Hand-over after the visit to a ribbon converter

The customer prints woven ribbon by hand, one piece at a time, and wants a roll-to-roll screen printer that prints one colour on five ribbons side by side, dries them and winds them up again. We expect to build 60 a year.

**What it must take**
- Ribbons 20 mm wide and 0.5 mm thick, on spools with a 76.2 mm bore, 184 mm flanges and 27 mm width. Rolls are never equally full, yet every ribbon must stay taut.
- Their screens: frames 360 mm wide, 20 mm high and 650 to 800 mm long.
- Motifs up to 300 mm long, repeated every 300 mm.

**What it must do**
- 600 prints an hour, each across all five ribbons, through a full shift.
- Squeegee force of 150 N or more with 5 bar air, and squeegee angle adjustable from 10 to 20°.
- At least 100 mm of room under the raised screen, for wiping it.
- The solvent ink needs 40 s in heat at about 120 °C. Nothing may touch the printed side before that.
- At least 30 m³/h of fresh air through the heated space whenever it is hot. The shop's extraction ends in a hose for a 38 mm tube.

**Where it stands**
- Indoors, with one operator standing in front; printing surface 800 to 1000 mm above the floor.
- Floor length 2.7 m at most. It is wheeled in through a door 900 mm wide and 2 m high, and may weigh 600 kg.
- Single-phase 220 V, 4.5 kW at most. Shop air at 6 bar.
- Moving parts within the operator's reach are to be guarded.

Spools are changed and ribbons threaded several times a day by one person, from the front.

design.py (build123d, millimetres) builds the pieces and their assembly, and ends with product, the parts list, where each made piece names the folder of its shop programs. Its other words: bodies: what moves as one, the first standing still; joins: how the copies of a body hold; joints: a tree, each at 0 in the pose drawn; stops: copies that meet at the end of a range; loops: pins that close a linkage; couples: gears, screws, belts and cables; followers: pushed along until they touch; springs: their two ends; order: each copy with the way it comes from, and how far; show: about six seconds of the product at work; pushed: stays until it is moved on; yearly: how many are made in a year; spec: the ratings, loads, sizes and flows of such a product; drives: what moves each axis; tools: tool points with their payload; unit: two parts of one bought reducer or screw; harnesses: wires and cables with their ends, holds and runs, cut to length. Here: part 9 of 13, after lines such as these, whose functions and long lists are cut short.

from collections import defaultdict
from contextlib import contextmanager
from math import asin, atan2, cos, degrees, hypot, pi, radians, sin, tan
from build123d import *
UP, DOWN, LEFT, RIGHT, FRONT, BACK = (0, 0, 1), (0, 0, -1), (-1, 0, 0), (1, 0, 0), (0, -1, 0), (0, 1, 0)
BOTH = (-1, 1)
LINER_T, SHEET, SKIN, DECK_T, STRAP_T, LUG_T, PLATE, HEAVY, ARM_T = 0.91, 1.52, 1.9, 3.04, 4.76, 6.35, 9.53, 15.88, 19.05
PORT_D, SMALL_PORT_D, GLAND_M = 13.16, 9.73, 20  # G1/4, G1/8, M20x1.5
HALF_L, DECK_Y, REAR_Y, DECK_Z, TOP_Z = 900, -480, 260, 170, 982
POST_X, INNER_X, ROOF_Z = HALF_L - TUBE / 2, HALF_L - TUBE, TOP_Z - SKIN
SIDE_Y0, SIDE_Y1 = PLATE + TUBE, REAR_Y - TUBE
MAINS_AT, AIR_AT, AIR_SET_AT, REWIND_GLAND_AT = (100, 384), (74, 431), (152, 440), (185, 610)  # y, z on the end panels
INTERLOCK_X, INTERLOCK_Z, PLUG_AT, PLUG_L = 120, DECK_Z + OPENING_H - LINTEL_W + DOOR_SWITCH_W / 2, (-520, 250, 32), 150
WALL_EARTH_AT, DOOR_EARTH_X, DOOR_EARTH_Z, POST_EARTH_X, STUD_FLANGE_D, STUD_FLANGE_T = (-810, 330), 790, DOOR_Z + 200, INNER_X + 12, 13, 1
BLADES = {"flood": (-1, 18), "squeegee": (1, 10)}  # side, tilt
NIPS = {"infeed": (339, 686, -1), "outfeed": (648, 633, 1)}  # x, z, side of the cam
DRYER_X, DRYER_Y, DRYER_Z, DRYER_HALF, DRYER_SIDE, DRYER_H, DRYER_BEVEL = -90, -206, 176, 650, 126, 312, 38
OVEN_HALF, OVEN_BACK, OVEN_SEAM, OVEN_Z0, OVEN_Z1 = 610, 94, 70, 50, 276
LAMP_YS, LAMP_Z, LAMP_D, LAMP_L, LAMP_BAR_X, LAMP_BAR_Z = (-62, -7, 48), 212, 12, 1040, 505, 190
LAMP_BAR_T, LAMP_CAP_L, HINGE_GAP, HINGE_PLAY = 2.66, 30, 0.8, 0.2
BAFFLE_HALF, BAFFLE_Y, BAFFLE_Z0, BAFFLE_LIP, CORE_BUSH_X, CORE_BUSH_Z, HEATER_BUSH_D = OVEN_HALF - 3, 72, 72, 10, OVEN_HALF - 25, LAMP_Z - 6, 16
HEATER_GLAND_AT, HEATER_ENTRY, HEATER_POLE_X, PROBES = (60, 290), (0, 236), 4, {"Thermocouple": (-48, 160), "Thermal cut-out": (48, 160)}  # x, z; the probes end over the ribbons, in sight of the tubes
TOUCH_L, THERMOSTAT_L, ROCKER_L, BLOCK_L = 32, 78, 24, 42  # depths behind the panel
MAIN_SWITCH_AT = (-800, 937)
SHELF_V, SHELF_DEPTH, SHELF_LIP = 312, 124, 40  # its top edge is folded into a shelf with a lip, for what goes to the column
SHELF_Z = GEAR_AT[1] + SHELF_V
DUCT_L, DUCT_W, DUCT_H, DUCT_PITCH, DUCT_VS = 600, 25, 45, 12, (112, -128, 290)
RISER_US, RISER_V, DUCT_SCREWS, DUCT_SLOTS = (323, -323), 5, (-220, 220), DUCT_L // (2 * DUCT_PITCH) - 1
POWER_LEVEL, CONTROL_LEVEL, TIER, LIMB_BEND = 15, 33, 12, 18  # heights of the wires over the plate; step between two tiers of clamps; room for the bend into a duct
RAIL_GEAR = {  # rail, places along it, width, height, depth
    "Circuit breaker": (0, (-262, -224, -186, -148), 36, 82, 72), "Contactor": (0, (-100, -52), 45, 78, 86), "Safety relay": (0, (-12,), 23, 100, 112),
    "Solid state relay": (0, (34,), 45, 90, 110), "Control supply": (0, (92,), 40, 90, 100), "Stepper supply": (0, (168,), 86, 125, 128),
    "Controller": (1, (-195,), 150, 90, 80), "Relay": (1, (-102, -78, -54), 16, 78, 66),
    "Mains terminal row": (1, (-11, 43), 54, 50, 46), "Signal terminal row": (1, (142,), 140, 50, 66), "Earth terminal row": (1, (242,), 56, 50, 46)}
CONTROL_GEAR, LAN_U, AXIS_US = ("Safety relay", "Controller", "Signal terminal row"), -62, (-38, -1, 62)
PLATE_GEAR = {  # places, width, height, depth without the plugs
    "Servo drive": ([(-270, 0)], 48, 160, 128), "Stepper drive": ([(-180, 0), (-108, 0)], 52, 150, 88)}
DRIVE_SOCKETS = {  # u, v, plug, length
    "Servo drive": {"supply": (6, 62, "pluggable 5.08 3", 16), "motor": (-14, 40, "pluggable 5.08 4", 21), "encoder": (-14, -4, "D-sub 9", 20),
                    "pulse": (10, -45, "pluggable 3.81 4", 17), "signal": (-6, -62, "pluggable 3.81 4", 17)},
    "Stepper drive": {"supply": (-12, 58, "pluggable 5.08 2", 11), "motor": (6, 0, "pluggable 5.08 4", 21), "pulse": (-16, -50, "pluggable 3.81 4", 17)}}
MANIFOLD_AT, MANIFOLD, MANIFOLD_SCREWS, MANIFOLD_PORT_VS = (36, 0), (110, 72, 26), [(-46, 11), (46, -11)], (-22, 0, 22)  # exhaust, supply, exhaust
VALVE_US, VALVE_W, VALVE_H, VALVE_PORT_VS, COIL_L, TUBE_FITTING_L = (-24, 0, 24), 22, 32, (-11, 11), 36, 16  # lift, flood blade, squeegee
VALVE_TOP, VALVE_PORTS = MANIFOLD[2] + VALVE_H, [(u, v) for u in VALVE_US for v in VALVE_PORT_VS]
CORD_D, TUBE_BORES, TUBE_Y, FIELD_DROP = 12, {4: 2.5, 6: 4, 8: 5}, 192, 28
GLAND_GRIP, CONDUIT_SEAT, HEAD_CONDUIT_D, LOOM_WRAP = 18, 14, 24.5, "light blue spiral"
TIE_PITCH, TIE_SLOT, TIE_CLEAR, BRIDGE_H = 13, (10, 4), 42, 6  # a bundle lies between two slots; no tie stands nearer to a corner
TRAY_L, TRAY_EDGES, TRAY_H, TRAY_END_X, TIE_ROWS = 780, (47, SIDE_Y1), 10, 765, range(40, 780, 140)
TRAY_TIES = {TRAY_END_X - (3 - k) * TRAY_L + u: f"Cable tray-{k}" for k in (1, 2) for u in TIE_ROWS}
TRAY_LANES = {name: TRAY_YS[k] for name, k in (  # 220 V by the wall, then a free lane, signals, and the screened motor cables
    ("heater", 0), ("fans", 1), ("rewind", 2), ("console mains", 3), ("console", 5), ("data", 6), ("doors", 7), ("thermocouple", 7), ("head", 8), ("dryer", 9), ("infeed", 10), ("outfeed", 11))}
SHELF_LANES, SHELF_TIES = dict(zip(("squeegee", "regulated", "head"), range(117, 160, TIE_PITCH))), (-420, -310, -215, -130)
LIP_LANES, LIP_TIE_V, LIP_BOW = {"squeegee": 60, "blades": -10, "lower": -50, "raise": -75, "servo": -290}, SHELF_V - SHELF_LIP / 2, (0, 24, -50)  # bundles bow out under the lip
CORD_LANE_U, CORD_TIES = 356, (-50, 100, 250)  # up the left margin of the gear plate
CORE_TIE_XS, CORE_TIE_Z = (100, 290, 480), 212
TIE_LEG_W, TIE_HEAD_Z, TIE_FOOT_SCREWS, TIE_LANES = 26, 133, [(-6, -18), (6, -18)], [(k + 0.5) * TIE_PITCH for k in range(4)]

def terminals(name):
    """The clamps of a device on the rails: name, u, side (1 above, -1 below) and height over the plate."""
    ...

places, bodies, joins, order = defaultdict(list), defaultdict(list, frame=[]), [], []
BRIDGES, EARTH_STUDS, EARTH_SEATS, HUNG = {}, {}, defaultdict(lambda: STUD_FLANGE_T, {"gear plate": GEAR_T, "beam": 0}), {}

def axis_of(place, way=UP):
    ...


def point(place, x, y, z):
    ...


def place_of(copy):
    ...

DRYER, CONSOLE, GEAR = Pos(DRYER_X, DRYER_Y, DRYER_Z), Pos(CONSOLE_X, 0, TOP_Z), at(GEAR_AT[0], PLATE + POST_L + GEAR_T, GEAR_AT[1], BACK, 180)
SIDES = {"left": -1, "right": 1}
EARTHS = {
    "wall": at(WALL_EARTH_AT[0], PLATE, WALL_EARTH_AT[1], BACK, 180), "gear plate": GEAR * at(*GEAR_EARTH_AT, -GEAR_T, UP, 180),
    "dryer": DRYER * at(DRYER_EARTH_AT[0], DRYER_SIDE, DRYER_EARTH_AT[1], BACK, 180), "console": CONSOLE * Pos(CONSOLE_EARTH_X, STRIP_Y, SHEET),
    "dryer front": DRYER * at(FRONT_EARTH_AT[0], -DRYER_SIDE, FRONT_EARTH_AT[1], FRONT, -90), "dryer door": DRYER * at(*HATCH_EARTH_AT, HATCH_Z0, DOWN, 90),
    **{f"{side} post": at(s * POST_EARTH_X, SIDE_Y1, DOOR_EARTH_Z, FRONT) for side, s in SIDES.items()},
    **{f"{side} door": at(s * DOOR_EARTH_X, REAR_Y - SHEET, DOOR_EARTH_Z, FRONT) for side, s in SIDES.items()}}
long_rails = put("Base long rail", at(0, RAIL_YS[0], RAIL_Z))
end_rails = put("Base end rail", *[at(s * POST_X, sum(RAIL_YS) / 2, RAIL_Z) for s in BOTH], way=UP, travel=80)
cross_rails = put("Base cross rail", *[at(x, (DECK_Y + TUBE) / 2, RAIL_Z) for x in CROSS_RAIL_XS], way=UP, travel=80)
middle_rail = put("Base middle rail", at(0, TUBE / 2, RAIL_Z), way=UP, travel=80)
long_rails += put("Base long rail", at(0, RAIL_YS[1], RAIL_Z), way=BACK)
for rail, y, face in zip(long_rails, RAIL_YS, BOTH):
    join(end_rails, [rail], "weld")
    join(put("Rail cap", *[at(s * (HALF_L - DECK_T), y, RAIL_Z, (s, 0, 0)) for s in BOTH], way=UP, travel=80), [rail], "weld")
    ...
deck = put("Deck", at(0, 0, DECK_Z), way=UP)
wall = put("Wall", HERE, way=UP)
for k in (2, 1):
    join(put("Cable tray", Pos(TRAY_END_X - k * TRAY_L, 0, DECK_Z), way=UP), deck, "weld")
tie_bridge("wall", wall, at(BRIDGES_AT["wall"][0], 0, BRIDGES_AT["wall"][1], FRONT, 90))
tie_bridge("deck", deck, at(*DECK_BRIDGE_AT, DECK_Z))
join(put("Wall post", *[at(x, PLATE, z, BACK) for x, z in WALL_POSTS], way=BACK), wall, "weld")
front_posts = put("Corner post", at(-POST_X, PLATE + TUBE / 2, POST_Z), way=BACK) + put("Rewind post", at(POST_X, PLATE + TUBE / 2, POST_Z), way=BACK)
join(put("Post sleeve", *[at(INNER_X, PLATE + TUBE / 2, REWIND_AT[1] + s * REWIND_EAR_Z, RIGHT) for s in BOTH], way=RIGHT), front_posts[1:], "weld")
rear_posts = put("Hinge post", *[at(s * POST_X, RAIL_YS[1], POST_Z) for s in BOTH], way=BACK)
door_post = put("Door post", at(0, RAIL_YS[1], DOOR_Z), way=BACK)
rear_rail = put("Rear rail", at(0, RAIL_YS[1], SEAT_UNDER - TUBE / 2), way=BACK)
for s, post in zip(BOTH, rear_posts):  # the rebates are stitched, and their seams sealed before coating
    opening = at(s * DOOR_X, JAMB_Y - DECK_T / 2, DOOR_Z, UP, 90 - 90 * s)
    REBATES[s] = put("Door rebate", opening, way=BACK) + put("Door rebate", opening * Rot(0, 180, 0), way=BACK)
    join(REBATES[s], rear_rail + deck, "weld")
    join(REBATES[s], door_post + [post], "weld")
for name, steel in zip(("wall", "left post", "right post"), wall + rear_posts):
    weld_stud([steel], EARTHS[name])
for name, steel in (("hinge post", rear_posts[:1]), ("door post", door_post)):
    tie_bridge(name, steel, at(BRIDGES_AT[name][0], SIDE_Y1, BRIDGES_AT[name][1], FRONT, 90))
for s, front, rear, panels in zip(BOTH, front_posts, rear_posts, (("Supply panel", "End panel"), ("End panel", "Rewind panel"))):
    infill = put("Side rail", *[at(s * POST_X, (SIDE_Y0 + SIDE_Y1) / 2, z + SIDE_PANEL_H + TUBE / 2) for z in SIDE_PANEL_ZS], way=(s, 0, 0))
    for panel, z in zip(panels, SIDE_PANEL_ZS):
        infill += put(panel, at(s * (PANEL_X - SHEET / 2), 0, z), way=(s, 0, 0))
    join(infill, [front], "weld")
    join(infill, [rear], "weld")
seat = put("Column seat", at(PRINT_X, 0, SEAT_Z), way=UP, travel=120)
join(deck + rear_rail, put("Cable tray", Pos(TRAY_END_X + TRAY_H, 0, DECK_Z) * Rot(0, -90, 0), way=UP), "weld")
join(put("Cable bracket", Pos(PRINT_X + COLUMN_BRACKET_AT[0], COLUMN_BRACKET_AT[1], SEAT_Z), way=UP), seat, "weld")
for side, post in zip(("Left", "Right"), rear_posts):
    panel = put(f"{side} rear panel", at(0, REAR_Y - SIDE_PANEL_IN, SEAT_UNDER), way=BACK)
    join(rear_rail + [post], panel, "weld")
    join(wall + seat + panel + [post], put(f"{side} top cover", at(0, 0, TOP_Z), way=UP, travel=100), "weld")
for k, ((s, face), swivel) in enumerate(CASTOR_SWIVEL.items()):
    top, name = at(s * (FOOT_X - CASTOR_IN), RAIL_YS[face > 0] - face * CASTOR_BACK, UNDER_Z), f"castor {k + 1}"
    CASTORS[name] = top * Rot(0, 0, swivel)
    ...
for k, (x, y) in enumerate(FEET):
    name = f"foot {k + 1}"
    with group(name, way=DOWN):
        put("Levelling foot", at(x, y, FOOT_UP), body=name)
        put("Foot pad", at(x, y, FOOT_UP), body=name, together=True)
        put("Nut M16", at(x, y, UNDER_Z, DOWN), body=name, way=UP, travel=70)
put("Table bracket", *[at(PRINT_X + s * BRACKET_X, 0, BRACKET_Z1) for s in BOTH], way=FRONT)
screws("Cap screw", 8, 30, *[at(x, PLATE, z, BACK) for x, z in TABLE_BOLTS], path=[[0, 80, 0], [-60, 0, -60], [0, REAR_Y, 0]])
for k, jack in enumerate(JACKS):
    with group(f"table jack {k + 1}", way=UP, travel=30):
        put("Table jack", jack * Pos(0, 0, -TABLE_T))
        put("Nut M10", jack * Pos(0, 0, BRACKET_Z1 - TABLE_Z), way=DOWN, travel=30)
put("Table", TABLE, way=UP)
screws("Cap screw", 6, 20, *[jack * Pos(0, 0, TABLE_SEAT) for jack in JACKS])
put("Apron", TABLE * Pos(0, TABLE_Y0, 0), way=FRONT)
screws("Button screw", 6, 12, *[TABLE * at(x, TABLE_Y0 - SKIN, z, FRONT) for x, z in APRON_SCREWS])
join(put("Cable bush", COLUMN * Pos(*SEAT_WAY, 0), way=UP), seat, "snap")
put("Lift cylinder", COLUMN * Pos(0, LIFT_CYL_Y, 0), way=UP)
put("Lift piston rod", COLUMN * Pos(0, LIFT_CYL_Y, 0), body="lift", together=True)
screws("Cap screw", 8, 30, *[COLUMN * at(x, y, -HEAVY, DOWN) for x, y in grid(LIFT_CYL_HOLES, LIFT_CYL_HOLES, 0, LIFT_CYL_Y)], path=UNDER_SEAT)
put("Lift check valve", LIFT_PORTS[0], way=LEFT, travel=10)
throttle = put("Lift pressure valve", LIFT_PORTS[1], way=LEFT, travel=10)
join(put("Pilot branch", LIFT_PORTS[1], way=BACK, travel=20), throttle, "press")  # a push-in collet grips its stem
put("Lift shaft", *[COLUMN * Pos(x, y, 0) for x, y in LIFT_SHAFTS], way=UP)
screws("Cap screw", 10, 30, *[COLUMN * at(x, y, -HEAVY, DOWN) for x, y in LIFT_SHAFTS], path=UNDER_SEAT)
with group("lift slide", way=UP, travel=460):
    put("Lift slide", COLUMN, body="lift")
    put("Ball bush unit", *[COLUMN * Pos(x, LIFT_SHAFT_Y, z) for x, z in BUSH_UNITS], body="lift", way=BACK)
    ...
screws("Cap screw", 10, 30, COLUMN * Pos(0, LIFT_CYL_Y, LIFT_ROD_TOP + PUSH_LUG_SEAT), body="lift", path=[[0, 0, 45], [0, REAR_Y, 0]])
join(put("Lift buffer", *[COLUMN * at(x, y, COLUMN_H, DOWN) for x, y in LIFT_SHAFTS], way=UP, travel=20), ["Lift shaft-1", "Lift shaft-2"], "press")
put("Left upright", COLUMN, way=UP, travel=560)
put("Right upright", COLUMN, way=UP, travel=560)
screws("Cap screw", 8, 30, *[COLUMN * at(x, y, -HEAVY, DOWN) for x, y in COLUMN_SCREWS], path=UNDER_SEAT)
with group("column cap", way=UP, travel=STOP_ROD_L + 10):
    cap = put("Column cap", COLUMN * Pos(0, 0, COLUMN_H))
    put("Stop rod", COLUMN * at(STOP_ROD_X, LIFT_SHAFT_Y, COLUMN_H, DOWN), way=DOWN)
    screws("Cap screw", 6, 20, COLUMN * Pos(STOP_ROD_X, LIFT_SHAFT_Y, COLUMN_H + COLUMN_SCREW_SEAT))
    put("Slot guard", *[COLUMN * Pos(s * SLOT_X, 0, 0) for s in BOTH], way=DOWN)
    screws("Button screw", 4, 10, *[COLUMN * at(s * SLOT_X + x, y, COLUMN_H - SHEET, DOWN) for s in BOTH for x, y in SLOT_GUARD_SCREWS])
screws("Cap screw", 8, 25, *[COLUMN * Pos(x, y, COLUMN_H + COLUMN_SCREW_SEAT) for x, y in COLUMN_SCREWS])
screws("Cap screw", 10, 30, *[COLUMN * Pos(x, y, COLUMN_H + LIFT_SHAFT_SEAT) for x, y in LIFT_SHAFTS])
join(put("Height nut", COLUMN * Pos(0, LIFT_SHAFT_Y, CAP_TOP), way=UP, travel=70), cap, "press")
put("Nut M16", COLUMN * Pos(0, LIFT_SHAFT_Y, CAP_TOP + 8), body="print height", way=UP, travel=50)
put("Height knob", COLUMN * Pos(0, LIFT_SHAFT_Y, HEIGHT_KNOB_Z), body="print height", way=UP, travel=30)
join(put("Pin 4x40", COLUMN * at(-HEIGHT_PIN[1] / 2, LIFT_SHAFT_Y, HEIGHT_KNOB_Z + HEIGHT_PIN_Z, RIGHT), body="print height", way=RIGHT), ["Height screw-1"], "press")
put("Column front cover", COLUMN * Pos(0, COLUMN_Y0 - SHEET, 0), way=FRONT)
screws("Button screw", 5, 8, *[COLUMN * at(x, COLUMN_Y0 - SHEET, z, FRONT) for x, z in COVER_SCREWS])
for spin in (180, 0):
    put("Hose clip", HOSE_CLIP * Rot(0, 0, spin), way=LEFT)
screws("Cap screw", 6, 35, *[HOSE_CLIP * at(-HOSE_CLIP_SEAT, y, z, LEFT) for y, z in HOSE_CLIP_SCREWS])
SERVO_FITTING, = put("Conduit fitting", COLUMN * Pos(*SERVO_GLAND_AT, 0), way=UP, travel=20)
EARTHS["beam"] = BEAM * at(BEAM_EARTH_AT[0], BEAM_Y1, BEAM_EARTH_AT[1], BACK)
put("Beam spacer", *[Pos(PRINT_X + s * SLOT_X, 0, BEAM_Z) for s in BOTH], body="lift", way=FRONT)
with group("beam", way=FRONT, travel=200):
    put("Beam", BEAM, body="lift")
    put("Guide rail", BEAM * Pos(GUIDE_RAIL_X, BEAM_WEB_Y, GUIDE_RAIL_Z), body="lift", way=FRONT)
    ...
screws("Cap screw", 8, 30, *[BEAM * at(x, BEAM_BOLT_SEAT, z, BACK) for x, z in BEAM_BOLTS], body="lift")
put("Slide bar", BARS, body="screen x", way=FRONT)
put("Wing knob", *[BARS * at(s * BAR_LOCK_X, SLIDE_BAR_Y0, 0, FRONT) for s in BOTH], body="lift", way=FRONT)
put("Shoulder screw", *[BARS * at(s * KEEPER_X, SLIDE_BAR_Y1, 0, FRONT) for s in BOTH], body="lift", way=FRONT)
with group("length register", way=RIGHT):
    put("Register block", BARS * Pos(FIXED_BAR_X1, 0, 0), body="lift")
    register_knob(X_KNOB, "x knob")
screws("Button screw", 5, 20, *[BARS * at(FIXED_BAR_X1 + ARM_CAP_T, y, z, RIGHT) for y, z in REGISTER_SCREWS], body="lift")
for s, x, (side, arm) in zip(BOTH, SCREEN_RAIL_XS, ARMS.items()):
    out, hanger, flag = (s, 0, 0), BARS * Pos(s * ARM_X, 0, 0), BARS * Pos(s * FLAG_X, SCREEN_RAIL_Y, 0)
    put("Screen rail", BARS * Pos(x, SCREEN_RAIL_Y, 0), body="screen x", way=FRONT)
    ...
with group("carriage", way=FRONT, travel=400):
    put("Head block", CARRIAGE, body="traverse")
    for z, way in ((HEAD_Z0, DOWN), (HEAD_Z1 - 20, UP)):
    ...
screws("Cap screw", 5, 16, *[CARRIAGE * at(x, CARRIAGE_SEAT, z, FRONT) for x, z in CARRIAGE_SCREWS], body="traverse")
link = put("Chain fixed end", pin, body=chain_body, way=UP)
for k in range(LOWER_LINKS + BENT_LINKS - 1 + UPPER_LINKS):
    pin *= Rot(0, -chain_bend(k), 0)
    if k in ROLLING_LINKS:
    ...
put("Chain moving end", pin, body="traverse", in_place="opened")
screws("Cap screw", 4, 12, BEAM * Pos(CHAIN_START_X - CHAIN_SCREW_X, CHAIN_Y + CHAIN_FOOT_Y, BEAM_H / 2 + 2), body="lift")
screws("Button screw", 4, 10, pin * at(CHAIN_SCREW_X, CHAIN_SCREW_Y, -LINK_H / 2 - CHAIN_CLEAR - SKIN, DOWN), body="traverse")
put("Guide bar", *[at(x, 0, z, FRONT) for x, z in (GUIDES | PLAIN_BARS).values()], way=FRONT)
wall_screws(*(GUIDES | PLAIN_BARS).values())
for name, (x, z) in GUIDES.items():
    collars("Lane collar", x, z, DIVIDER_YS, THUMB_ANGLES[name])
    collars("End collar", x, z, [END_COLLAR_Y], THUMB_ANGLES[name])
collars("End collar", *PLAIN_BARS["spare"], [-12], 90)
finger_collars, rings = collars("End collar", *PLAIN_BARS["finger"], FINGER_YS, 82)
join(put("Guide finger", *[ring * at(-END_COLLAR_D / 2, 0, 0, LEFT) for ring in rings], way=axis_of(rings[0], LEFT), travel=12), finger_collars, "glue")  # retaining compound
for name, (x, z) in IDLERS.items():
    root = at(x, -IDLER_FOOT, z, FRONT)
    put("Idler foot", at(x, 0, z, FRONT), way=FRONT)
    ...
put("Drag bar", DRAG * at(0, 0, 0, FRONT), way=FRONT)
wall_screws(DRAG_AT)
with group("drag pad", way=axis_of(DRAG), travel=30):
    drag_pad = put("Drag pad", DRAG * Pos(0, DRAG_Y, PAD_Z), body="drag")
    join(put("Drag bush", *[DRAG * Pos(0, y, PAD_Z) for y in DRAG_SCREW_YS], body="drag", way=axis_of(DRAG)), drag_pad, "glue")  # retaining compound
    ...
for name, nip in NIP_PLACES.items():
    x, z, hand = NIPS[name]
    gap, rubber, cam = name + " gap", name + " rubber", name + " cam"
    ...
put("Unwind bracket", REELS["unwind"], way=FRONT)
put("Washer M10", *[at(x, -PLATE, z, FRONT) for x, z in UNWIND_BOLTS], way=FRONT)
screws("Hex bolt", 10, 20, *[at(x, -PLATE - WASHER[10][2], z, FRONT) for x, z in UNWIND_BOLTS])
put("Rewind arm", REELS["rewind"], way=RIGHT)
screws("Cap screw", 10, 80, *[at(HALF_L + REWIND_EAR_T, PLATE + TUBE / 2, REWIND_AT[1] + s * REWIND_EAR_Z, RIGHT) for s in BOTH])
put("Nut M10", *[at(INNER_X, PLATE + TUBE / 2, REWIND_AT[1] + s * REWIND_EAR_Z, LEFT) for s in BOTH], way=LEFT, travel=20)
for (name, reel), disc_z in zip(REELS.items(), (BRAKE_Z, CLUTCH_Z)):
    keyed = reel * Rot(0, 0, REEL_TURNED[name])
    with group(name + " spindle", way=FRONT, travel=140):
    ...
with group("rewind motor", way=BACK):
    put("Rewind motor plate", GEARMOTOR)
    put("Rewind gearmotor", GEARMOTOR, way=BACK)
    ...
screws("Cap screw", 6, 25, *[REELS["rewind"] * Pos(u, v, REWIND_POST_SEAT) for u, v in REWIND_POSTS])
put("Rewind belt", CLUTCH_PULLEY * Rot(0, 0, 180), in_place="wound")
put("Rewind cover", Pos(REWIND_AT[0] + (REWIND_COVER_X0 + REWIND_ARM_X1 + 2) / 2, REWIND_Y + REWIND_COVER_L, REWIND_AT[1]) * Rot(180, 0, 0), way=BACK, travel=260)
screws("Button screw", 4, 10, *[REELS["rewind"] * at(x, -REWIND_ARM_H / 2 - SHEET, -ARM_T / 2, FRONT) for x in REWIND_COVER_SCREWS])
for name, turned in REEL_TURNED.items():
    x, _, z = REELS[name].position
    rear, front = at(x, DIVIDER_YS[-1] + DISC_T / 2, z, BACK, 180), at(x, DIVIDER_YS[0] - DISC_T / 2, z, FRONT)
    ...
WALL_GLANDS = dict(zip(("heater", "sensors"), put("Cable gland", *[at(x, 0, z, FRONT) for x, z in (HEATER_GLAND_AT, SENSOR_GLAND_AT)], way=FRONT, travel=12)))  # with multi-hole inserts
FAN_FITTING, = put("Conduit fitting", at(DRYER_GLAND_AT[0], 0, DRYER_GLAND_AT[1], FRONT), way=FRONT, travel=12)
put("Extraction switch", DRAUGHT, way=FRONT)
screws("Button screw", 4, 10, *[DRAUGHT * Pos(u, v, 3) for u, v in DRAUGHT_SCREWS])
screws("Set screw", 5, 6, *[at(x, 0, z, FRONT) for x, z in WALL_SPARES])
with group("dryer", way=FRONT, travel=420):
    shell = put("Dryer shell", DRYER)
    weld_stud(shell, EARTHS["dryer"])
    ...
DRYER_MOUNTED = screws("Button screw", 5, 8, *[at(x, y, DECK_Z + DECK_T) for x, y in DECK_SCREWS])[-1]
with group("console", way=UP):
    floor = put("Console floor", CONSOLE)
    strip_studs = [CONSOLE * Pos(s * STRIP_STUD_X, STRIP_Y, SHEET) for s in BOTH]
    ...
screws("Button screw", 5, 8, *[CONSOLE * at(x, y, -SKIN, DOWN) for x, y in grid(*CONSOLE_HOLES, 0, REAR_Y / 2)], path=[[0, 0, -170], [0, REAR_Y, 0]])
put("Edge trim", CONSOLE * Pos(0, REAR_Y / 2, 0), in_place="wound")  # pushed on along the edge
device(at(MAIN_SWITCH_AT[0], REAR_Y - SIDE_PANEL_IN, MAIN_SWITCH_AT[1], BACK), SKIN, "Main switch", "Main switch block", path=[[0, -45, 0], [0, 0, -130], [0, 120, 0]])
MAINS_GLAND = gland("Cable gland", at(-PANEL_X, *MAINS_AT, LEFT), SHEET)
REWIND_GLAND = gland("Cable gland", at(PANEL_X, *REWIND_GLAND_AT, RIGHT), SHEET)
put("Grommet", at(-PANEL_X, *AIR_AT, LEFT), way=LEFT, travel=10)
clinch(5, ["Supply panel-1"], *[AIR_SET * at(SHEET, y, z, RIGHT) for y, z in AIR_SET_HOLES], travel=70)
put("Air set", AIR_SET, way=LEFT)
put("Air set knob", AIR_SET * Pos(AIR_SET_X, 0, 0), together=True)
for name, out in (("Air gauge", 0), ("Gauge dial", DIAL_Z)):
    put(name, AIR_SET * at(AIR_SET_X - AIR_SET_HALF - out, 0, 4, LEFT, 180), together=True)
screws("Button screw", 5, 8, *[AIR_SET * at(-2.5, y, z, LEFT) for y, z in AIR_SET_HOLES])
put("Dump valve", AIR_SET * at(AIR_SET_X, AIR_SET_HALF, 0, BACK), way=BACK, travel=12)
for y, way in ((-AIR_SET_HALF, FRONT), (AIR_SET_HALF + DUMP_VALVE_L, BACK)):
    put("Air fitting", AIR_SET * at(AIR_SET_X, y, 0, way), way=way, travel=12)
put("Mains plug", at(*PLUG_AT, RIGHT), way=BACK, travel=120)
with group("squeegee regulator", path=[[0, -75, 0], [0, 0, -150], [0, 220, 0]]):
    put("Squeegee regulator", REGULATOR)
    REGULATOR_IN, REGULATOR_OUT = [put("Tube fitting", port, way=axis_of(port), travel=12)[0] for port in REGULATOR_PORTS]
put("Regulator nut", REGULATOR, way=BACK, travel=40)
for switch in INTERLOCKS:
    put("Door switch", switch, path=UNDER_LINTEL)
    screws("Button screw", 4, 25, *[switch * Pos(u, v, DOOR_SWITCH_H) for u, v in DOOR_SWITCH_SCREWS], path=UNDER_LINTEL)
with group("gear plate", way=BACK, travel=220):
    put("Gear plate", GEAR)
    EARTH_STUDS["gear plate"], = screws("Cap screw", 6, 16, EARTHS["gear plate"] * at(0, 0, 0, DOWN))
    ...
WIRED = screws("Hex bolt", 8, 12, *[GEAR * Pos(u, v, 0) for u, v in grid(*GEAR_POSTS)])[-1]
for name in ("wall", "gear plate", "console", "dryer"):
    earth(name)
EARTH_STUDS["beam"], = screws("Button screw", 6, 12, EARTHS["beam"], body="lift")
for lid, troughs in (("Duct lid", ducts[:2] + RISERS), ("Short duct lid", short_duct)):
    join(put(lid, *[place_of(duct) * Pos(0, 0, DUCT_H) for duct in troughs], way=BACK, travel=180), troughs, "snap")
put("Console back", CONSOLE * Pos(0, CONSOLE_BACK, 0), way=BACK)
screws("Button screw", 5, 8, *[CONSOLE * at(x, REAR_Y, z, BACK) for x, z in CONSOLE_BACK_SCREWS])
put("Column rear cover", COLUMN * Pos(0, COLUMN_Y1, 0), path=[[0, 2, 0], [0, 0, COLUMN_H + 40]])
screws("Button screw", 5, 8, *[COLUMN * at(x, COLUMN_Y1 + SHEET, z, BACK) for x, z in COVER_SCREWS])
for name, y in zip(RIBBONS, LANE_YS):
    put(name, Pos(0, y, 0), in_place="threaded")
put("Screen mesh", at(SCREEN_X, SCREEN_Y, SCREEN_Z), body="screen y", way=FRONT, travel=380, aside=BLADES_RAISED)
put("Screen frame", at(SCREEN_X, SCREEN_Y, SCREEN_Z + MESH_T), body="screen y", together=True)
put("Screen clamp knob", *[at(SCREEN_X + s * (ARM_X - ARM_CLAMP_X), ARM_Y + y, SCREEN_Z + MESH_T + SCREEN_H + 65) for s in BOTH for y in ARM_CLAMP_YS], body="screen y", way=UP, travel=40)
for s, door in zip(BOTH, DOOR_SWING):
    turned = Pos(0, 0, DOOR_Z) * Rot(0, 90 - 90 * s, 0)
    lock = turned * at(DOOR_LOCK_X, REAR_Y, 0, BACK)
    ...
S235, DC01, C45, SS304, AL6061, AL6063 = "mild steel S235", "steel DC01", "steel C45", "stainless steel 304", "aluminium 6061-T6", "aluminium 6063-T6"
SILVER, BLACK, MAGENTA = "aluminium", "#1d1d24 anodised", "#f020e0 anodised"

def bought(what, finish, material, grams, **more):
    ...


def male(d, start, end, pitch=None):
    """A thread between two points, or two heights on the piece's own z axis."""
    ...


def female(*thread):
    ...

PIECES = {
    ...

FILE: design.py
    **{name: bought(what, "light grey plastic", "PA6 V0", grams) for name, what, grams in (
        ("Circuit breaker", "two-pole circuit breaker 230 V, curve C, 2 to 16 A", 220), ("Contactor", "contactor 25 A, coil 24 V", 360), ("Safety relay", "safety relay 24 V", 180),
        ("Solid state relay", "solid state relay 25 A with heat sink", 380), ("Control supply", "power supply 220 V to 24 V 60 W", 330),
        ("Stepper supply", "power supply 220 V to 48 V 480 W", 1500), ("Controller", "PLC 24 V, 24 inputs, 16 outputs, 3 pulse axes", 600),
        ("Relay", "plug-in relay 24 V 8 A", 60), ("Mains terminal row", "row of 3 x L, N, PE terminal blocks 4 mm2, 32 A, with plug-in bridges", 100),
        ("Signal terminal row", "row of 28 two-level terminal blocks 2.5 mm2, with plug-in bridges", 300))},
    "Earth terminal row": bought("row of 9 earth terminal blocks 4 mm2", "#8fc31f plastic", "PA6 V0", 130),
    "Rail end stop": bought("screw end clamp for DIN rail 35", "dark grey plastic", "PA6 V0", 12),
    "Servo drive": bought("servo drive 220 V 400 W", "black plastic", "PC-ABS V0", 1000),
    "Stepper drive": bought("stepper drive 48 V 7 A", "black plastic", "PC-ABS V0", 600),
    "Valve manifold": bought("manifold with three 5/2 solenoid valves G1/8, 24 V 3 W", SILVER, AL6061, 480,
                             threads=[female(PORT_D, *[(MANIFOLD[0] / 2 - depth, v, MANIFOLD[2] / 2) for depth in (0, 13)], 1.337) for v in MANIFOLD_PORT_VS]
                             + [female(SMALL_PORT_D, (u, v, VALVE_TOP), (u, v, VALVE_TOP - 9), 0.907) for u, v in VALVE_PORTS]),
    "Valve coil": bought("manifold with three 5/2 solenoid valves G1/8, 24 V 3 W", "black plastic", "PBT-GF30", 70),
    "Tube fitting": bought("push-in fitting G1/8 x 6", "chrome", "brass C360", 9, threads=[male(SMALL_PORT_D, 0, -6, 0.907)]),
    "Silencer": bought("sintered exhaust silencer G1/4", "bronze", "sintered bronze", 16, threads=[male(PORT_D, 0, -8, 1.337)]),
}


# ======================================================================== wiring
harnesses = []
CONTROL_WIRE, RETURN_WIRE, BOND_WIRE, STRAP_WIRE = "0.5 mm2 blue", "0.5 mm2 white", "4 mm2 green-yellow", "4 mm2 flex green-yellow"
PLUG_LENGTHS = {"ferrule": 5, "screw": 2, "ring": 11, "pluggable": 10, "RJ45": 22, "D-sub": 34, "M12": 46}


def spot(where):
    return [round(v, 2) for v in where]


def rounded_way(corners, bend):
    """The length of a way whose corners are rounded, and the points on it."""
    legs, points = [b - a for a, b in zip(corners, corners[1:])], []
    length, room = sum(leg.length for leg in legs), [leg.length / (2 if 0 < k < len(legs) - 1 else 1) for k, leg in enumerate(legs)]
    for k, corner in enumerate(corners[1:-1]):
        before, after = legs[k].normalized(), legs[k + 1].normalized()
        half = radians(before.get_angle(after)) / 2
        if half > 0.01:
            reach = min(bend * tan(half), *room[k:k + 2])
            length -= 2 * reach * (1 - half / tan(half))
            points += [corner - before * reach, corner + (after - before).normalized() * reach * tan(half / 2), corner + after * reach]
    kept = [corners[0]]
    for each in points:
        kept += [each] if min((each - kept[-1]).length, (each - corners[-1]).length) > 10 else []
    return [round(length + 0.45), *kept[1:]]

class Harness:
    """Ends and holds return their names, so that a run is written as the list of what it passes. A number in it is the free length to the next of them."""

    def __init__(self, name, after=WIRED):
        self.plan = {"name": name, "after": after, "ends": {}, "holds": {}, "runs": [], "wires": [], "cables": []}
        self.later = {}
        harnesses.append(self.plan)

    def resume(self, after):
        """The ends and holds from here on are closed at a later step."""
        self.later = {"after": after}

    def end(self, name, on, by, where, out, **more):
        self.plan["ends"][name] = {"on": on, "by": by, "at": spot(where), "out": list(out), **self.later, **more}
        return name

    def socket(self, name, on, by, where, out=UP, row=RIGHT, **more):
        """An end that is given in the coordinates of its piece."""
        place = place_of(on)
        return self.end(name, on, by, point(place, *where), axis_of(place, out), row=axis_of(place, row), **more)

    def ring(self, name):
        """The ring terminal on an earth stud, whose seat is masked for coating."""
        seat = EARTHS[name] * Pos(0, 0, EARTH_SEATS[name])
        return self.end("PE " + name, EARTH_STUDS[name], "ring M6", seat.position, axis_of(seat, FRONT), row=axis_of(seat))

    def strip(self, name, where, along):
        self.plan["ends"][name] = {"by": "strip", "at": spot(where), "along": list(along)}
        return name

    def hold(self, kind, where, along, **how):
        name = f"{kind} {len(self.plan['holds']) + 1}"
        self.plan["holds"][name] = {**how, "at": spot(where), "along": list(along), **self.later}
        return name

    def grip(self, by, where=(0, 0, 0), along=UP):
        """A gland, clip or grommet; the point and the way are given in its own coordinates."""
        return self.hold("grip", point(place_of(by), *where), axis_of(place_of(by), along), by=by)

    def gland(self, by, along):
        return self.grip(by, (0, 0, GLAND_GRIP), along)

    def tie(self, on, where, along):
        return self.hold("tie", where, along, tie=on)

    def bridge(self, name, d, along=RIGHT):
        place = place_of(BRIDGES[name])
        return self.tie(BRIDGES[name], point(place, 0, 0, BRIDGE_H + d / 2), axis_of(place, along))

    def tray(self, lane, d, start, end):
        """A bundle of diameter d in its lane of the tray, tied at each row of slots."""
        y, z = TRAY_LANES[lane], DECK_Z + TRAY_H + d / 2
        xs = sorted((x for x in TRAY_TIES if min(start, end) + TIE_CLEAR <= x <= max(start, end) - TIE_CLEAR), reverse=end < start)
        return [(start, y, z), *[self.tie(TRAY_TIES[x], (x, y, z), RIGHT if start < end else LEFT) for x in xs], (end, y, z)]

    def shelf(self, lane, d, start, end):
        """The same on the shelf of the gear plate."""
        y, z = SHELF_LANES[lane], SHELF_Z + d / 2
        xs = sorted((x for x in SHELF_TIES if min(start, end) + TIE_CLEAR <= x <= max(start, end) - TIE_CLEAR), reverse=end < start)
        return [(start, y, z), *[self.tie("Gear plate-1", (x, y, z), RIGHT if start < end else LEFT) for x in xs], (end, y, z)]

    def lip(self, lane, d):
        """A tie on the shelf's lip. What rises to it wears spiral wrap against the lip's edge."""
        return self.tie("Gear plate-1", point(GEAR, LIP_LANES[lane], LIP_TIE_V, SHELF_DEPTH + d / 2), UP)

    def rise(self, lane, d, start):
        """Along the floor to the right end, and up the third tray."""
        x = TRAY_END_X - d / 2
        return [*self.tray(lane, d, start, x), *[self.tie("Cable tray-3", (x, TRAY_LANES[lane], DECK_Z + u), UP) for u in TIE_ROWS[1:]]]

    def bracket(self, copy, lane, d, along=UP):
        return self.tie(copy, point(place_of(copy), TIE_LANES[lane], -d / 2, TIE_HEAD_Z), axis_of(place_of(copy), along))

    def fork(self, where, along):
        return self.hold("fork", where, along)

    def named(self, name):
        return (self.plan["ends"] | self.plan["holds"])[name]

    def where(self, name):
        return tuple(self.named(name)["at"])

    def free_from(self, name):
        """Where the free length starts, behind the plug or terminal."""
        behind = PLUG_LENGTHS.get(self.named(name).get("by", "").split(" ")[0])
        return Vector(self.ahead(name, behind) if behind else self.where(name))

    def ahead(self, name, by):
        """The point so far out from an end."""
        return tuple(Vector(self.where(name)) + Vector(self.plan["ends"][name]["out"]) * by)

    def run(self, *via, **more):
        self.plan["runs"].append({"via": [stop if isinstance(stop, (str, int)) else spot(stop) for stop in via], **more})

    def dress(self, *via, **more):
        """A run that is bent by hand from corner to corner, and cut to that length."""
        self.run(*[each for stop in via for each in ((stop, 0) if isinstance(stop, str) else (stop,))][:-1], dressed=True, **more)

    def lay(self, *via, bend=25, **more):
        """A cable or tube, which is led round the corners on that radius; each stretch is cut to its way from hold to hold."""
        stops, way = [k for k, stop in enumerate(via) if isinstance(stop, str)], [via[0]]
        for a, b in zip(stops, stops[1:]):
            corners = [self.free_from(via[a]), *map(Vector, via[a + 1:b]), self.free_from(via[b])]
            for name in (via[a], via[b]):  # it leaves each end and hold along its axis
                axis, leg = Vector(self.named(name).get("out") or self.named(name)["along"]), corners[1] - corners[0]
                axis *= 1 if "out" in self.named(name) or axis.dot(leg) > 0 else -1
                if axis.get_angle(leg) > 5:
                    corners.insert(1, corners[0] + axis * min(bend * tan(radians(axis.get_angle(leg)) / 2), leg.length / 3))
                corners.reverse()
            way += [*rounded_way(corners, bend), via[b]]
        self.run(*way, **more)

    def wire(self, net, first, second, size, *amps):
        self.plan["wires"].append([net, first, second, size, *amps])

    def cable(self, kind, d, first, second, *cores, **more):
        self.plan["cables"].append({"kind": kind, "d": d, "from": first, "to": second, **({"cores": [list(core) for core in cores]} if cores else {}), **more})

    def tube(self, d, first, second):
        self.cable(f"blue PU hose {d}x{TUBE_BORES[d]}", d, first, second)

    def field_end(self, name, row, pins):
        """Ferrules in the lower clamps of a terminal row, and the drop under them."""
        clamps = {pin: clamp_of(TAGS[row], pin, -1)[0] for pin in pins}
        middle = [sum(axis) / len(pins) for axis in zip(*clamps.values())]
        end = self.end(f"{row} {name}", TAGS[row], "ferrule", point(GEAR, *middle), DOWN, pins={pin: spot(point(GEAR, *c)) for pin, c in clamps.items()}, after=WIRED)
        return end, self.ahead(end, FIELD_DROP)

    def drive_plug(self, tag, name, **more):
        u, v, plug, _ = DRIVE_SOCKETS[TAGS[tag].rpartition("-")[0]][name]
        return self.socket(f"{tag} {name}", TAGS[tag], plug, (u, v, PLATE_GEAR[TAGS[tag].rpartition("-")[0]][3]), row=BACK, keyed=f"coding pins and marker {tag}", **more)


def clamp_of(copy, pin, side=None):
    """The entry of a terminal on the gear plate, and its side: 1 above, -1 below."""
    middle = (GEAR.inverse() * place_of(copy)).position
    u, s, w = next(entry for name, *entry in terminals(copy.rpartition("-")[0]) if name == pin and side in (None, entry[1]))
    return (middle.X + u, middle.Y + s * RAIL_GEAR[copy.rpartition("-")[0]][3] / 2, w), s


def panel_harness(name, riser, level, wires, feed=None):
    """Wires from device to device of the gear plate. They lie in the ducts at one level, change duct in one riser, and leave by the slot next to their clamp."""
    h, limbs, spine = Harness(name, f"Rail end stop-{len(places['Rail end stop'])}"), defaultdict(list), RISER_US[riser]

    def landing(terminal):
        tag, pin = terminal.split(".")
        copy = TAGS[tag.split()[0]]
        kind, middle = copy.rpartition("-")[0], (GEAR.inverse() * place_of(copy)).position
        if kind in RAIL_GEAR:
            (u, v, w), side = clamp_of(copy, pin, -1 if tag.endswith("out") else None)
            slots = [k * DUCT_PITCH for k in range(-DUCT_SLOTS, DUCT_SLOTS + 1)  # where a device has both, power takes the even slots and control the odd ones
                     if abs(k * DUCT_PITCH - middle.X) <= RAIL_GEAR[kind][2] / 2 and (k % 2 == riser or tag.startswith(("X0", "Q", "G2")))]
            slot = min(slots, key=lambda s: abs(s - u))
            end = f"{tag.split()[0]} {'top' if side > 0 else 'foot'} {slots.index(slot) + 1}"
            if end not in h.plan["ends"]:
                h.end(end, copy, "ferrule", point(GEAR, slot, v, level), (0, 0, side), pins={})
                duct = min(DUCTS, key=lambda middle: abs(middle - v))
                before = min(24, abs(duct - v) - 14)  # it is in line with its slot so far from the duct's middle
                limbs[duct, slot].append([end, point(GEAR, slot, duct - side * before, level)] if before > LIMB_BEND else [end])
            h.plan["ends"][end]["pins"][pin] = spot(point(GEAR, u, v, w))
            return f"{end}.{pin}"
        if tag not in h.plan["ends"]:
            if kind in PLATE_GEAR:  # a plug on the front of a drive
                u, v, *_ = DRIVE_SOCKETS[kind][tag.split()[1]]
                u, edge, over = round(middle.X + u), (PLATE_GEAR[kind][2] / 2 + 9) * (1 if v > 0 else -1), PLATE_GEAR[kind][3] + (22 if v > 0 else 40)
                end, way = h.drive_plug(*tag.split()), [(v, over), (edge, over), (edge, level)]
            else:  # the screw terminals in the plug of a valve's coil
                u, v, w = round(middle.X), -MANIFOLD[1] / 2 - COIL_L, MANIFOLD[2] - 9
                end, way = h.end(tag, copy, "ferrule", point(GEAR, u, v, w), DOWN, row=LEFT, pitch=4), [(v - 12, w), (v - 30, level)]
            limbs[DUCT_VS[v < 0], u].append([end, *[point(GEAR, u, *corner) for corner in way]])
        return terminal

    def in_line(stop, where, along):
        return (Vector(h.where(stop) if isinstance(stop, str) else stop) - Vector(where)).cross(Vector(along)).length < 1

    def gathered(meeting, where, along):
        """Limbs that meet in a duct go on as one."""
        if len(meeting) == 1:
            return [*meeting[0], where]
        fork = h.fork(Vector(where) + Vector(along) * LIMB_BEND, along)
        for limb in meeting:
            laid(*limb, *([] if in_line(limb[-1], where, along) else [where]), fork)
        return [fork]

    def laid(*via):
        (u0, v0, _), (u1, v1, _) = [[round(c) for c in point(GEAR.inverse(), *h.where(stop))] for stop in (via[0], via[-1])]
        duct = DUCTS.get(v0) if v0 == v1 and abs(u1 - u0) > 100 else RISERS[riser] if u0 == spine and v1 - v0 > 100 else None
        h.dress(*via, **({"in": duct} if duct else {}))

    for net, first, second, *size in wires:
        h.wire(net, landing(first), landing(second), *size)
    feeder = feed and feed(h, landing)
    trunk, levels = [], sorted({v for v, _ in limbs})
    for v in levels:
        row = []
        for u in sorted((u for duct, u in limbs if duct == v), reverse=spine < 0):
            if limbs[v, u][0][0].startswith("X0 foot"):  # the breakers' feeds turn away from the riser
                laid(*limbs[v, u][0], point(GEAR, u, v, level), *row[0])
            else:
                row = [gathered(limbs[v, u] + row, point(GEAR, u, v, level), RIGHT if riser else LEFT)]
        corner = point(GEAR, spine, v, level)
        if v < levels[-1]:
            trunk = [gathered(row + trunk, corner, UP)]
        elif feeder:
            laid(*gathered(row + trunk, corner, LEFT), *feeder[::-1])
        else:
            laid(*trunk[0], corner, *row[0][::-1])


def ways(first, last):
    """Both levels of so many blocks of the signal row."""
    return [f"{k}{level}" for k in range(first, last + 1) for level in "ab"]


def mains_cores(net, first, amps, pins=("1", "2", "3")):
    """Live, neutral and earth from three blocks of the mains row."""
    return [(f"L {net}", str(first), pins[0], "brown", amps), (f"N {NEUTRALS[net]}", str(first + 1), pins[1], "blue", amps), ("PE", str(first + 2), pins[2], "green-yellow")]


def sensor_cores(supply, net, signal):
    return [("+24V", f"{supply}a", "1", "brown", 0.02), ("0V", f"{supply}b", "3", "blue", 0.02), (net, signal, "4", "black", 0.01)]


def guard_cores(supply, *channels):
    """A safety switch: its supply, and (net, clamp) for the input and output of both channels."""
    clamps = [("+24V", f"{supply}a"), ("0V", f"{supply}b"), *channels]
    return [(net, clamp, str(k + 1), colour, 0.25) for k, ((net, clamp), colour) in enumerate(zip(clamps, ("brown", "blue", "white", "black", "pink", "grey")))]


TAGS = {"Q0": "Main switch block-1", **{f"Q{k}": f"Circuit breaker-{k}" for k in (1, 2, 3, 4)}, "K1": "Contactor-1", "K2": "Contactor-2",
        **{f"K{k + 2}": f"Relay-{k}" for k in (1, 2, 3)}, "KS": "Safety relay-1", "SSR": "Solid state relay-1", "G1": "Control supply-1", "G2": "Stepper supply-1",
        "PLC": "Controller-1", "T1": "Servo drive-1", "T2": "Stepper drive-1", "T3": "Stepper drive-2", "V0": "Soft-start valve-1", **{f"V{k}": f"Valve coil-{k}" for k in (1, 2, 3)},
        "X0": "Mains terminal row-3", "X1": "Mains terminal row-1", "X4": "Mains terminal row-2", "X2": "Signal terminal row-1", "XE": "Earth terminal row-1"}
NEUTRALS = {"tubes": "tubes", "dryer fans": "fans", "filter fan": "fans", "rewind": "drives on", "control": "control"}
MAINS_AMPS, HEAT_AMPS, DRIVE_AMPS = 18, 12.3, 6.2
# Plug-in bridges join the blocks of one net: all L and all N of X0; on X4 all N, and 1 with 4; on X2 all of +24V, 0V and +24V safe,
# and 9 with 10, 12 with 13, 24b with 25b, 25a with 26a. Every third block of the mains rows, and all of XE, is earthed through the rail.
INPUTS = {"start": "4a", "stop": "4b", "jog feed": "5a", "jog head": "5b", "jog stroke": "6a", "auto": "6b", "heat on": "7a", "fans on": "7b",
          "stroke left": "17a", "stroke right": "17b", "head down": "20a", "head up": "20b", "dryer shut": "24a"}  # X0 onward, by their clamps on X2
CONSOLE_NETS = {"+24V": "1a", "0V": "1b", "S11": "2a", "S21": "2b", "reset": "3a", "lamp": "3b", **dict(list(INPUTS.items())[:8]),
                "heat call": "8a", "heat return": "8b", "stop 1": "9a", "stop 2": "9b"}  # pins 1 to 18 of the console's plug


def switched_feed(h, landing):
    """From the main switch down its lacing strip, and into the top duct."""
    end = h.socket("Q0 out", TAGS["Q0"], "ferrule", (12, 0, BLOCK_L), row=BACK, pitch=16, after=WIRED)
    h.wire("L", end + ".1", landing("X0.7"), "4 mm2 black", MAINS_AMPS)
    h.wire("N", end + ".2", landing("X0.8"), "4 mm2 blue", MAINS_AMPS)
    (x, _, z), (_, duct_y, duct_z) = h.where(end), point(GEAR, 0, DUCT_VS[2], POWER_LEVEL)
    return [end, (x, duct_y, z), (x, duct_y, duct_z)]

# ---- Gear plate, wired on the bench: mains and 48 V lie low in the ducts and take the left riser; 24 V lies over them and takes the right one
panel_harness("Panel power", 0, POWER_LEVEL, [
    *[wire for k, (side, block, amps) in enumerate((("X0 out", 1, HEAT_AMPS), ("X0 out", 4, DRIVE_AMPS), ("X0 out", 7, 0.7), ("X0", 1, 0.5)), 1) for wire in (
        ("L", f"{side}.{block}", f"Q{k}.1", "4 mm2 black", amps), ("N", f"{side}.{block + 1}", f"Q{k}.3", "4 mm2 blue", amps))],
    *[(net, first, second, f"{mm2} mm2 {'black' if net[0] == 'L' else 'blue'}", amps) for net, first, second, mm2, amps in (
        ("L heat", "Q1.2", "K1.1", 2.5, HEAT_AMPS), ("N heat", "Q1.4", "K1.3", 2.5, HEAT_AMPS), ("L heat on", "K1.2", "SSR.1", 2.5, HEAT_AMPS),
        ("L tubes", "SSR.2", "X1.1", 2.5, HEAT_AMPS), ("N tubes", "K1.4", "X1.2", 2.5, HEAT_AMPS),
        ("L drives", "Q2.2", "K2.1", 1.5, DRIVE_AMPS), ("N drives", "Q2.4", "K2.3", 1.5, DRIVE_AMPS),
        ("L drives on", "K2.2", "T1 supply.1", 1.5, 3.2), ("N drives on", "K2.4", "T1 supply.2", 1.5, 3.2), ("L drives on", "K2.2", "G2.L", 1.5, 3), ("N drives on", "K2.4", "G2.N", 1.5, 3),
        ("L drives on", "G2.L", "K5.11", 1.5, 0.6), ("L rewind", "K5.14", "X1.4", 1.5, 0.6), ("N drives on", "G2.N", "X1.5", 1.5, 0.6),
        ("L fans", "Q3.2", "K3.11", 0.75, 0.6), ("L fans", "Q3.2", "K4.11", 0.75, 0.1), ("N fans", "Q3.4", "X4.2", 0.75, 0.7),
        ("L dryer fans", "K3.14", "X4.1", 0.75, 0.6), ("L filter fan", "K4.14", "X4.7", 0.75, 0.1),
        ("L control", "Q4.2", "G1.L", 0.75, 0.5), ("N control", "Q4.4", "G1.N", 0.75, 0.5), ("L control", "Q4.2", "X1.7", 0.75, 0.05), ("N control", "Q4.4", "X1.8", 0.75, 0.05))],
    *[wire for k in (1, 2) for wire in (("+48V", f"G2.P{k}", f"T{k + 1} supply.1", "1.5 mm2 red", 4), ("0V 48", f"G2.M{k}", f"T{k + 1} supply.2", "1.5 mm2 grey", 4))],
    *[("PE", f"XE.{k}", second, "1.5 mm2 green-yellow") for k, second in enumerate(("T1 supply.3", "G2.PE", "G1.PE"), 5)]], feed=switched_feed)
panel_harness("Panel control", 1, CONTROL_LEVEL, [
    ("+24V", "G1.P1", "X2.1a", "0.75 mm2 blue", 2), ("0V", "G1.M1", "X2.1b", "0.75 mm2 white", 2), ("+24V", "G1.P2", "KS.A1", CONTROL_WIRE, 0.1), ("0V", "G1.M2", "KS.A2", RETURN_WIRE, 0.1),
    ("0V>PE", "X2.22b", "XE.1", "0.75 mm2 green-yellow"), ("PE", "XE.2", "PLC.PE", "0.75 mm2 green-yellow"),
    *[("+24V", f"X2.{k}a", second, CONTROL_WIRE, amps) for k, second, amps in (
        (11, "PLC.24V", 0.3), (14, "KS.13", 0.25), (16, "KS.23", 0.75), (18, "KS.41", 0.01), (19, "K3.A1", 0.03), (21, "K4.A1", 0.03), (22, "K5.A1", 0.03), (23, "T1 signal.1", 0.03))],
    *[("0V", f"X2.{k}b", second, RETURN_WIRE, amps) for k, second, amps in (
        (11, "PLC.0V", 0.3), (14, "PLC.SS", 0.1), (16, "PLC.C0", 0.75), (18, "K2.A2", 0.25), (19, "V0.2", 0.13), (21, "T1 signal.4", 0.03))],
    *[(net, f"X2.{clamp}", f"PLC.X{k}", CONTROL_WIRE, 0.01) for k, (net, clamp) in enumerate(INPUTS.items())],
    *[(net, first, second, CONTROL_WIRE, 0.05) for net, first, second in (
        ("S11", "KS.S11", "X2.2a"), ("S21", "KS.S21", "X2.2b"), ("S12", "X2.15a", "KS.S12"), ("S22", "X2.15b", "KS.S22"),  # two channels: emergency stop, then both rear doors
        ("reset", "X2.3a", "K1.21"), ("reset 1", "K1.22", "K2.22"), ("S34", "K2.21", "KS.S34"),  # it resets only when both contactors have dropped
        ("stopped", "KS.42", "PLC.X13"), ("servo alarm", "T1 signal.3", "PLC.X14"), ("servo on", "PLC.Y8", "T1 signal.2"), ("lamp", "PLC.Y7", "X2.3b"),
        ("dryer fans", "PLC.Y4", "K3.A2"), ("filter fan", "PLC.Y5", "K4.A2"), ("rewind", "PLC.Y6", "K5.A2"),
        ("heat call", "X2.8a", "SSR.A1"), ("heat hold", "SSR.A2", "PLC.Y12"), ("heat return", "PLC.C1", "X2.8b"))],
    *[(net, first, second, CONTROL_WIRE, 0.25) for net, first, second in (("drives on", "KS.14", "K2.A1"), ("heat chain 3", "X2.26b", "K1.A1"), ("heat ready", "K1.A2", "PLC.Y3"))],
    ("+24V safe", "KS.24", "X2.23b", CONTROL_WIRE, 0.75),
    *[("+24V safe", f"X2.{clamp}", f"V{k}.1", CONTROL_WIRE, 0.13) for k, clamp in enumerate(ways(27, 28))],
    *[(net + " valve", f"PLC.Y{k}", f"V{k + 1}.2", CONTROL_WIRE, 0.13) for k, net in enumerate(("lift", *BLADES))]])
for k, axis in enumerate(("traverse", *NIPS), 1):  # pulse and direction go over the duct, from front to front
    h = Harness(f"{axis.title()} pulses", "Short duct lid-1")
    port, plug = h.socket(f"PLC axis {k}", TAGS["PLC"], "pluggable 3.81 4", (AXIS_US[k - 1], 0, RAIL_GEAR["Controller"][4]), row=BACK, keyed=f"coding pins and marker T{k}"), h.drive_plug(f"T{k}", "pulse")
    out = h.ahead(plug, 44)
    h.dress(port, (h.where(port)[0], out[1], h.where(port)[2]), out, plug)
    h.cable("4x0.25 screened twisted-pair cable", 5, port, plug,
            *[(f"{net} {axis}", str(n), str(n), colour, 0.02) for n, (net, colour) in enumerate(zip(("PUL+", "PUL-", "DIR+", "DIR-"), ("white", "brown", "green", "yellow")), 1)])

h = Harness("Supply cord")
plug, lying = h.end("plug", "Mains plug-1", "screw", PLUG_AT, LEFT), CORD_D / 2
entry, bared = h.gland(MAINS_GLAND, DOWN), h.strip("jacket", (-INNER_X + 10, *MAINS_AT), RIGHT)
switch = h.socket("Q0 in", TAGS["Q0"], "ferrule", (-12, 0, BLOCK_L), row=BACK, pitch=16)
earth_end, drop = h.field_end("cord", "XE", ["5"])
h.run(plug, 3000, (-640, 235, lying), (-660, 130, lying), (-540, 110, lying), (170, 150, lying), (280, 70, lying), (170, -10, lying), (-640, 30, lying), (-860, 150, 40), (-990, 135, 220), (-965, 104, 370), entry)
h.lay(entry, bared)
ties = [h.tie("Gear plate-1", point(GEAR, CORD_LANE_U, v, 5), UP) for v in CORD_TIES]
x, y, _ = h.where(ties[0])
h.dress(bared, (x - 40, *MAINS_AT), (x, y, MAINS_AT[1] + 20), *ties, (x, y, SHELF_Z - 30), (h.where(switch)[0], y - 6, SHELF_Z + 30), (h.where(switch)[0], y - 6, MAIN_SWITCH_AT[1]), switch, cover="sleeve")
h.dress(bared, (x - 50, *MAINS_AT), (x - 50, TRAY_LANES["console"], 230), (x - 2, TRAY_LANES["console"], DECK_Z + TRAY_H + 3), *h.tray("console", 4.8, x - 50, drop[0])[1:],
        (drop[0], TRAY_LANES["console"], drop[2] - 30), drop, earth_end, cover="clear sleeve")
h.cable("3x4 rubber cable H07RN-F", CORD_D, plug, bared, ("L in", "1", "1", "brown", MAINS_AMPS), ("N in", "2", "2", "blue", MAINS_AMPS), ("PE", "3", "3", "green-yellow"))
h.wire("L in", bared + ".1", switch + ".1", "4 mm2 brown", MAINS_AMPS)
h.wire("N in", bared + ".2", switch + ".2", "4 mm2 blue", MAINS_AMPS)
h.wire("PE", bared + ".3", earth_end + ".5", BOND_WIRE)

# ---- Earth bonds: one ring on each stud
for name, clamp in (("wall", "7"), ("gear plate", "9")):
    h = Harness(f"Earth of the {name}")
    (end, drop), ring = h.field_end("bond", "XE", [clamp]), h.ring(name)
    x, y, _ = h.ahead(ring, 22)
    way = [(*drop[:2], 197), (drop[0], y + 20, 197), (x, y + 20, 197), (x, y + 3, 260)] if name == "wall" else [h.ahead(end, 16)]
    h.dress(end, *way, (x, y + 3, h.ahead(ring, 22)[2]), ring)
    h.wire("PE", f"{end}.{clamp}", ring + ".1", BOND_WIRE)
for side, s in SIDES.items():
    h = Harness(f"Earth of the {side} door", HUNG[f"{side} door"])
    post, door = h.ring(f"{side} post"), h.ring(f"{side} door")
    h.run(post, 360, (s * (INNER_X - 10), SIDE_Y1 - 20, DOOR_EARTH_Z - 95), (s * (INNER_X - 50), SIDE_Y1, DOOR_EARTH_Z - 155), door)
    h.wire("PE", post + ".1", door + ".1", STRAP_WIRE)
h = Harness("Earth of the dryer door", "Torsion bar-1")
fixed, door = h.ring("dryer front"), h.ring("dryer door")
h.run(fixed, 105, door)
h.wire("PE", fixed + ".1", door + ".1", "2.5 mm2 silicone green-yellow")

# ---- Heater: wired in the dryer on the bench. The jacket ends in the wool; nickel-plated cores in PTFE and glass braid go on, under stainless steel ties
h = Harness("Heater", "Heater bush-2")
(x, z), on_baffle = HEATER_ENTRY, BAFFLE_Y + LINER_T + 1.5
ties = {s: [h.tie("Air baffle-1", point(DRYER, s * u, on_baffle, CORE_TIE_Z), (s, 0, 0)) for u in CORE_TIE_XS] for s in BOTH}
h.resume("Tube terminal-6")
bared, inlet = h.strip("jacket", point(DRYER, x, DRYER_SIDE - 4, z), FRONT), h.gland(DRYER_GLAND, DOWN)
cores = mains_cores("tubes", 1, HEAT_AMPS)
for pole, (s, (net, *_)) in enumerate(zip(BOTH, cores), 1):
    trunk_x = s * (CORE_BUSH_X - HEATER_POLE_X)
    caps = [h.socket(f"E{k + 1} {net[0]}", f"Tube terminal-{2 * k + pole}", "ferrule", (0, 0, LAMP_CAP_L)) for k in range(len(LAMP_YS))]
    forks = [h.fork(point(DRYER, trunk_x, y, LAMP_Z), FRONT) for y in LAMP_YS[:0:-1]]
    h.dress(bared, *[point(DRYER, x + s * HEATER_POLE_X, OVEN_BACK + deep, z) for deep in (16, -15)], point(DRYER, s * 60, on_baffle, CORE_TIE_Z),
            *ties[s], point(DRYER, trunk_x - s * 25, OVEN_BACK - 6, CORE_BUSH_Z),
            *[point(DRYER, trunk_x, y, CORE_BUSH_Z) for y in (OVEN_BACK - 6, BAFFLE_Y - 11)], forks[0])
    for fork, cap in zip(forks, caps):
        h.dress(fork, cap)
    h.dress(*forks, point(DRYER, trunk_x, LAMP_YS[0], LAMP_Z), caps[-1])
    for k, (first, second) in enumerate(zip([f"{bared}.{pole}", *[cap + ".1" for cap in caps]], caps)):
        h.wire(net, first, second + ".1", "2.5 mm2 PTFE white", round(HEAT_AMPS * (1 - k / len(caps)), 1))
h.lay(inlet, bared, cover="grey braid")
h.resume(DRYER_MOUNTED)
(end, drop), ring, (x, z) = h.field_end("heater", "X1", "123"), h.ring("dryer"), HEATER_GLAND_AT
outlet = h.gland(WALL_GLANDS["heater"], UP)
h.lay(end, drop, *h.tray("heater", 13, drop[0], x - 45), (x, TRAY_LANES["heater"] - 8, z), outlet, bend=55)
h.run(outlet, 250, (x - 25, -55, z + 20), (-65, -25, 392), inlet, cover="grey braid")  # glass fibre
h.dress(outlet, (x, -40, z), (x - 12, -66, z - 16), (h.where(ring)[0], -74, z - 16), (h.where(ring)[0], -76, z + 30), ring)
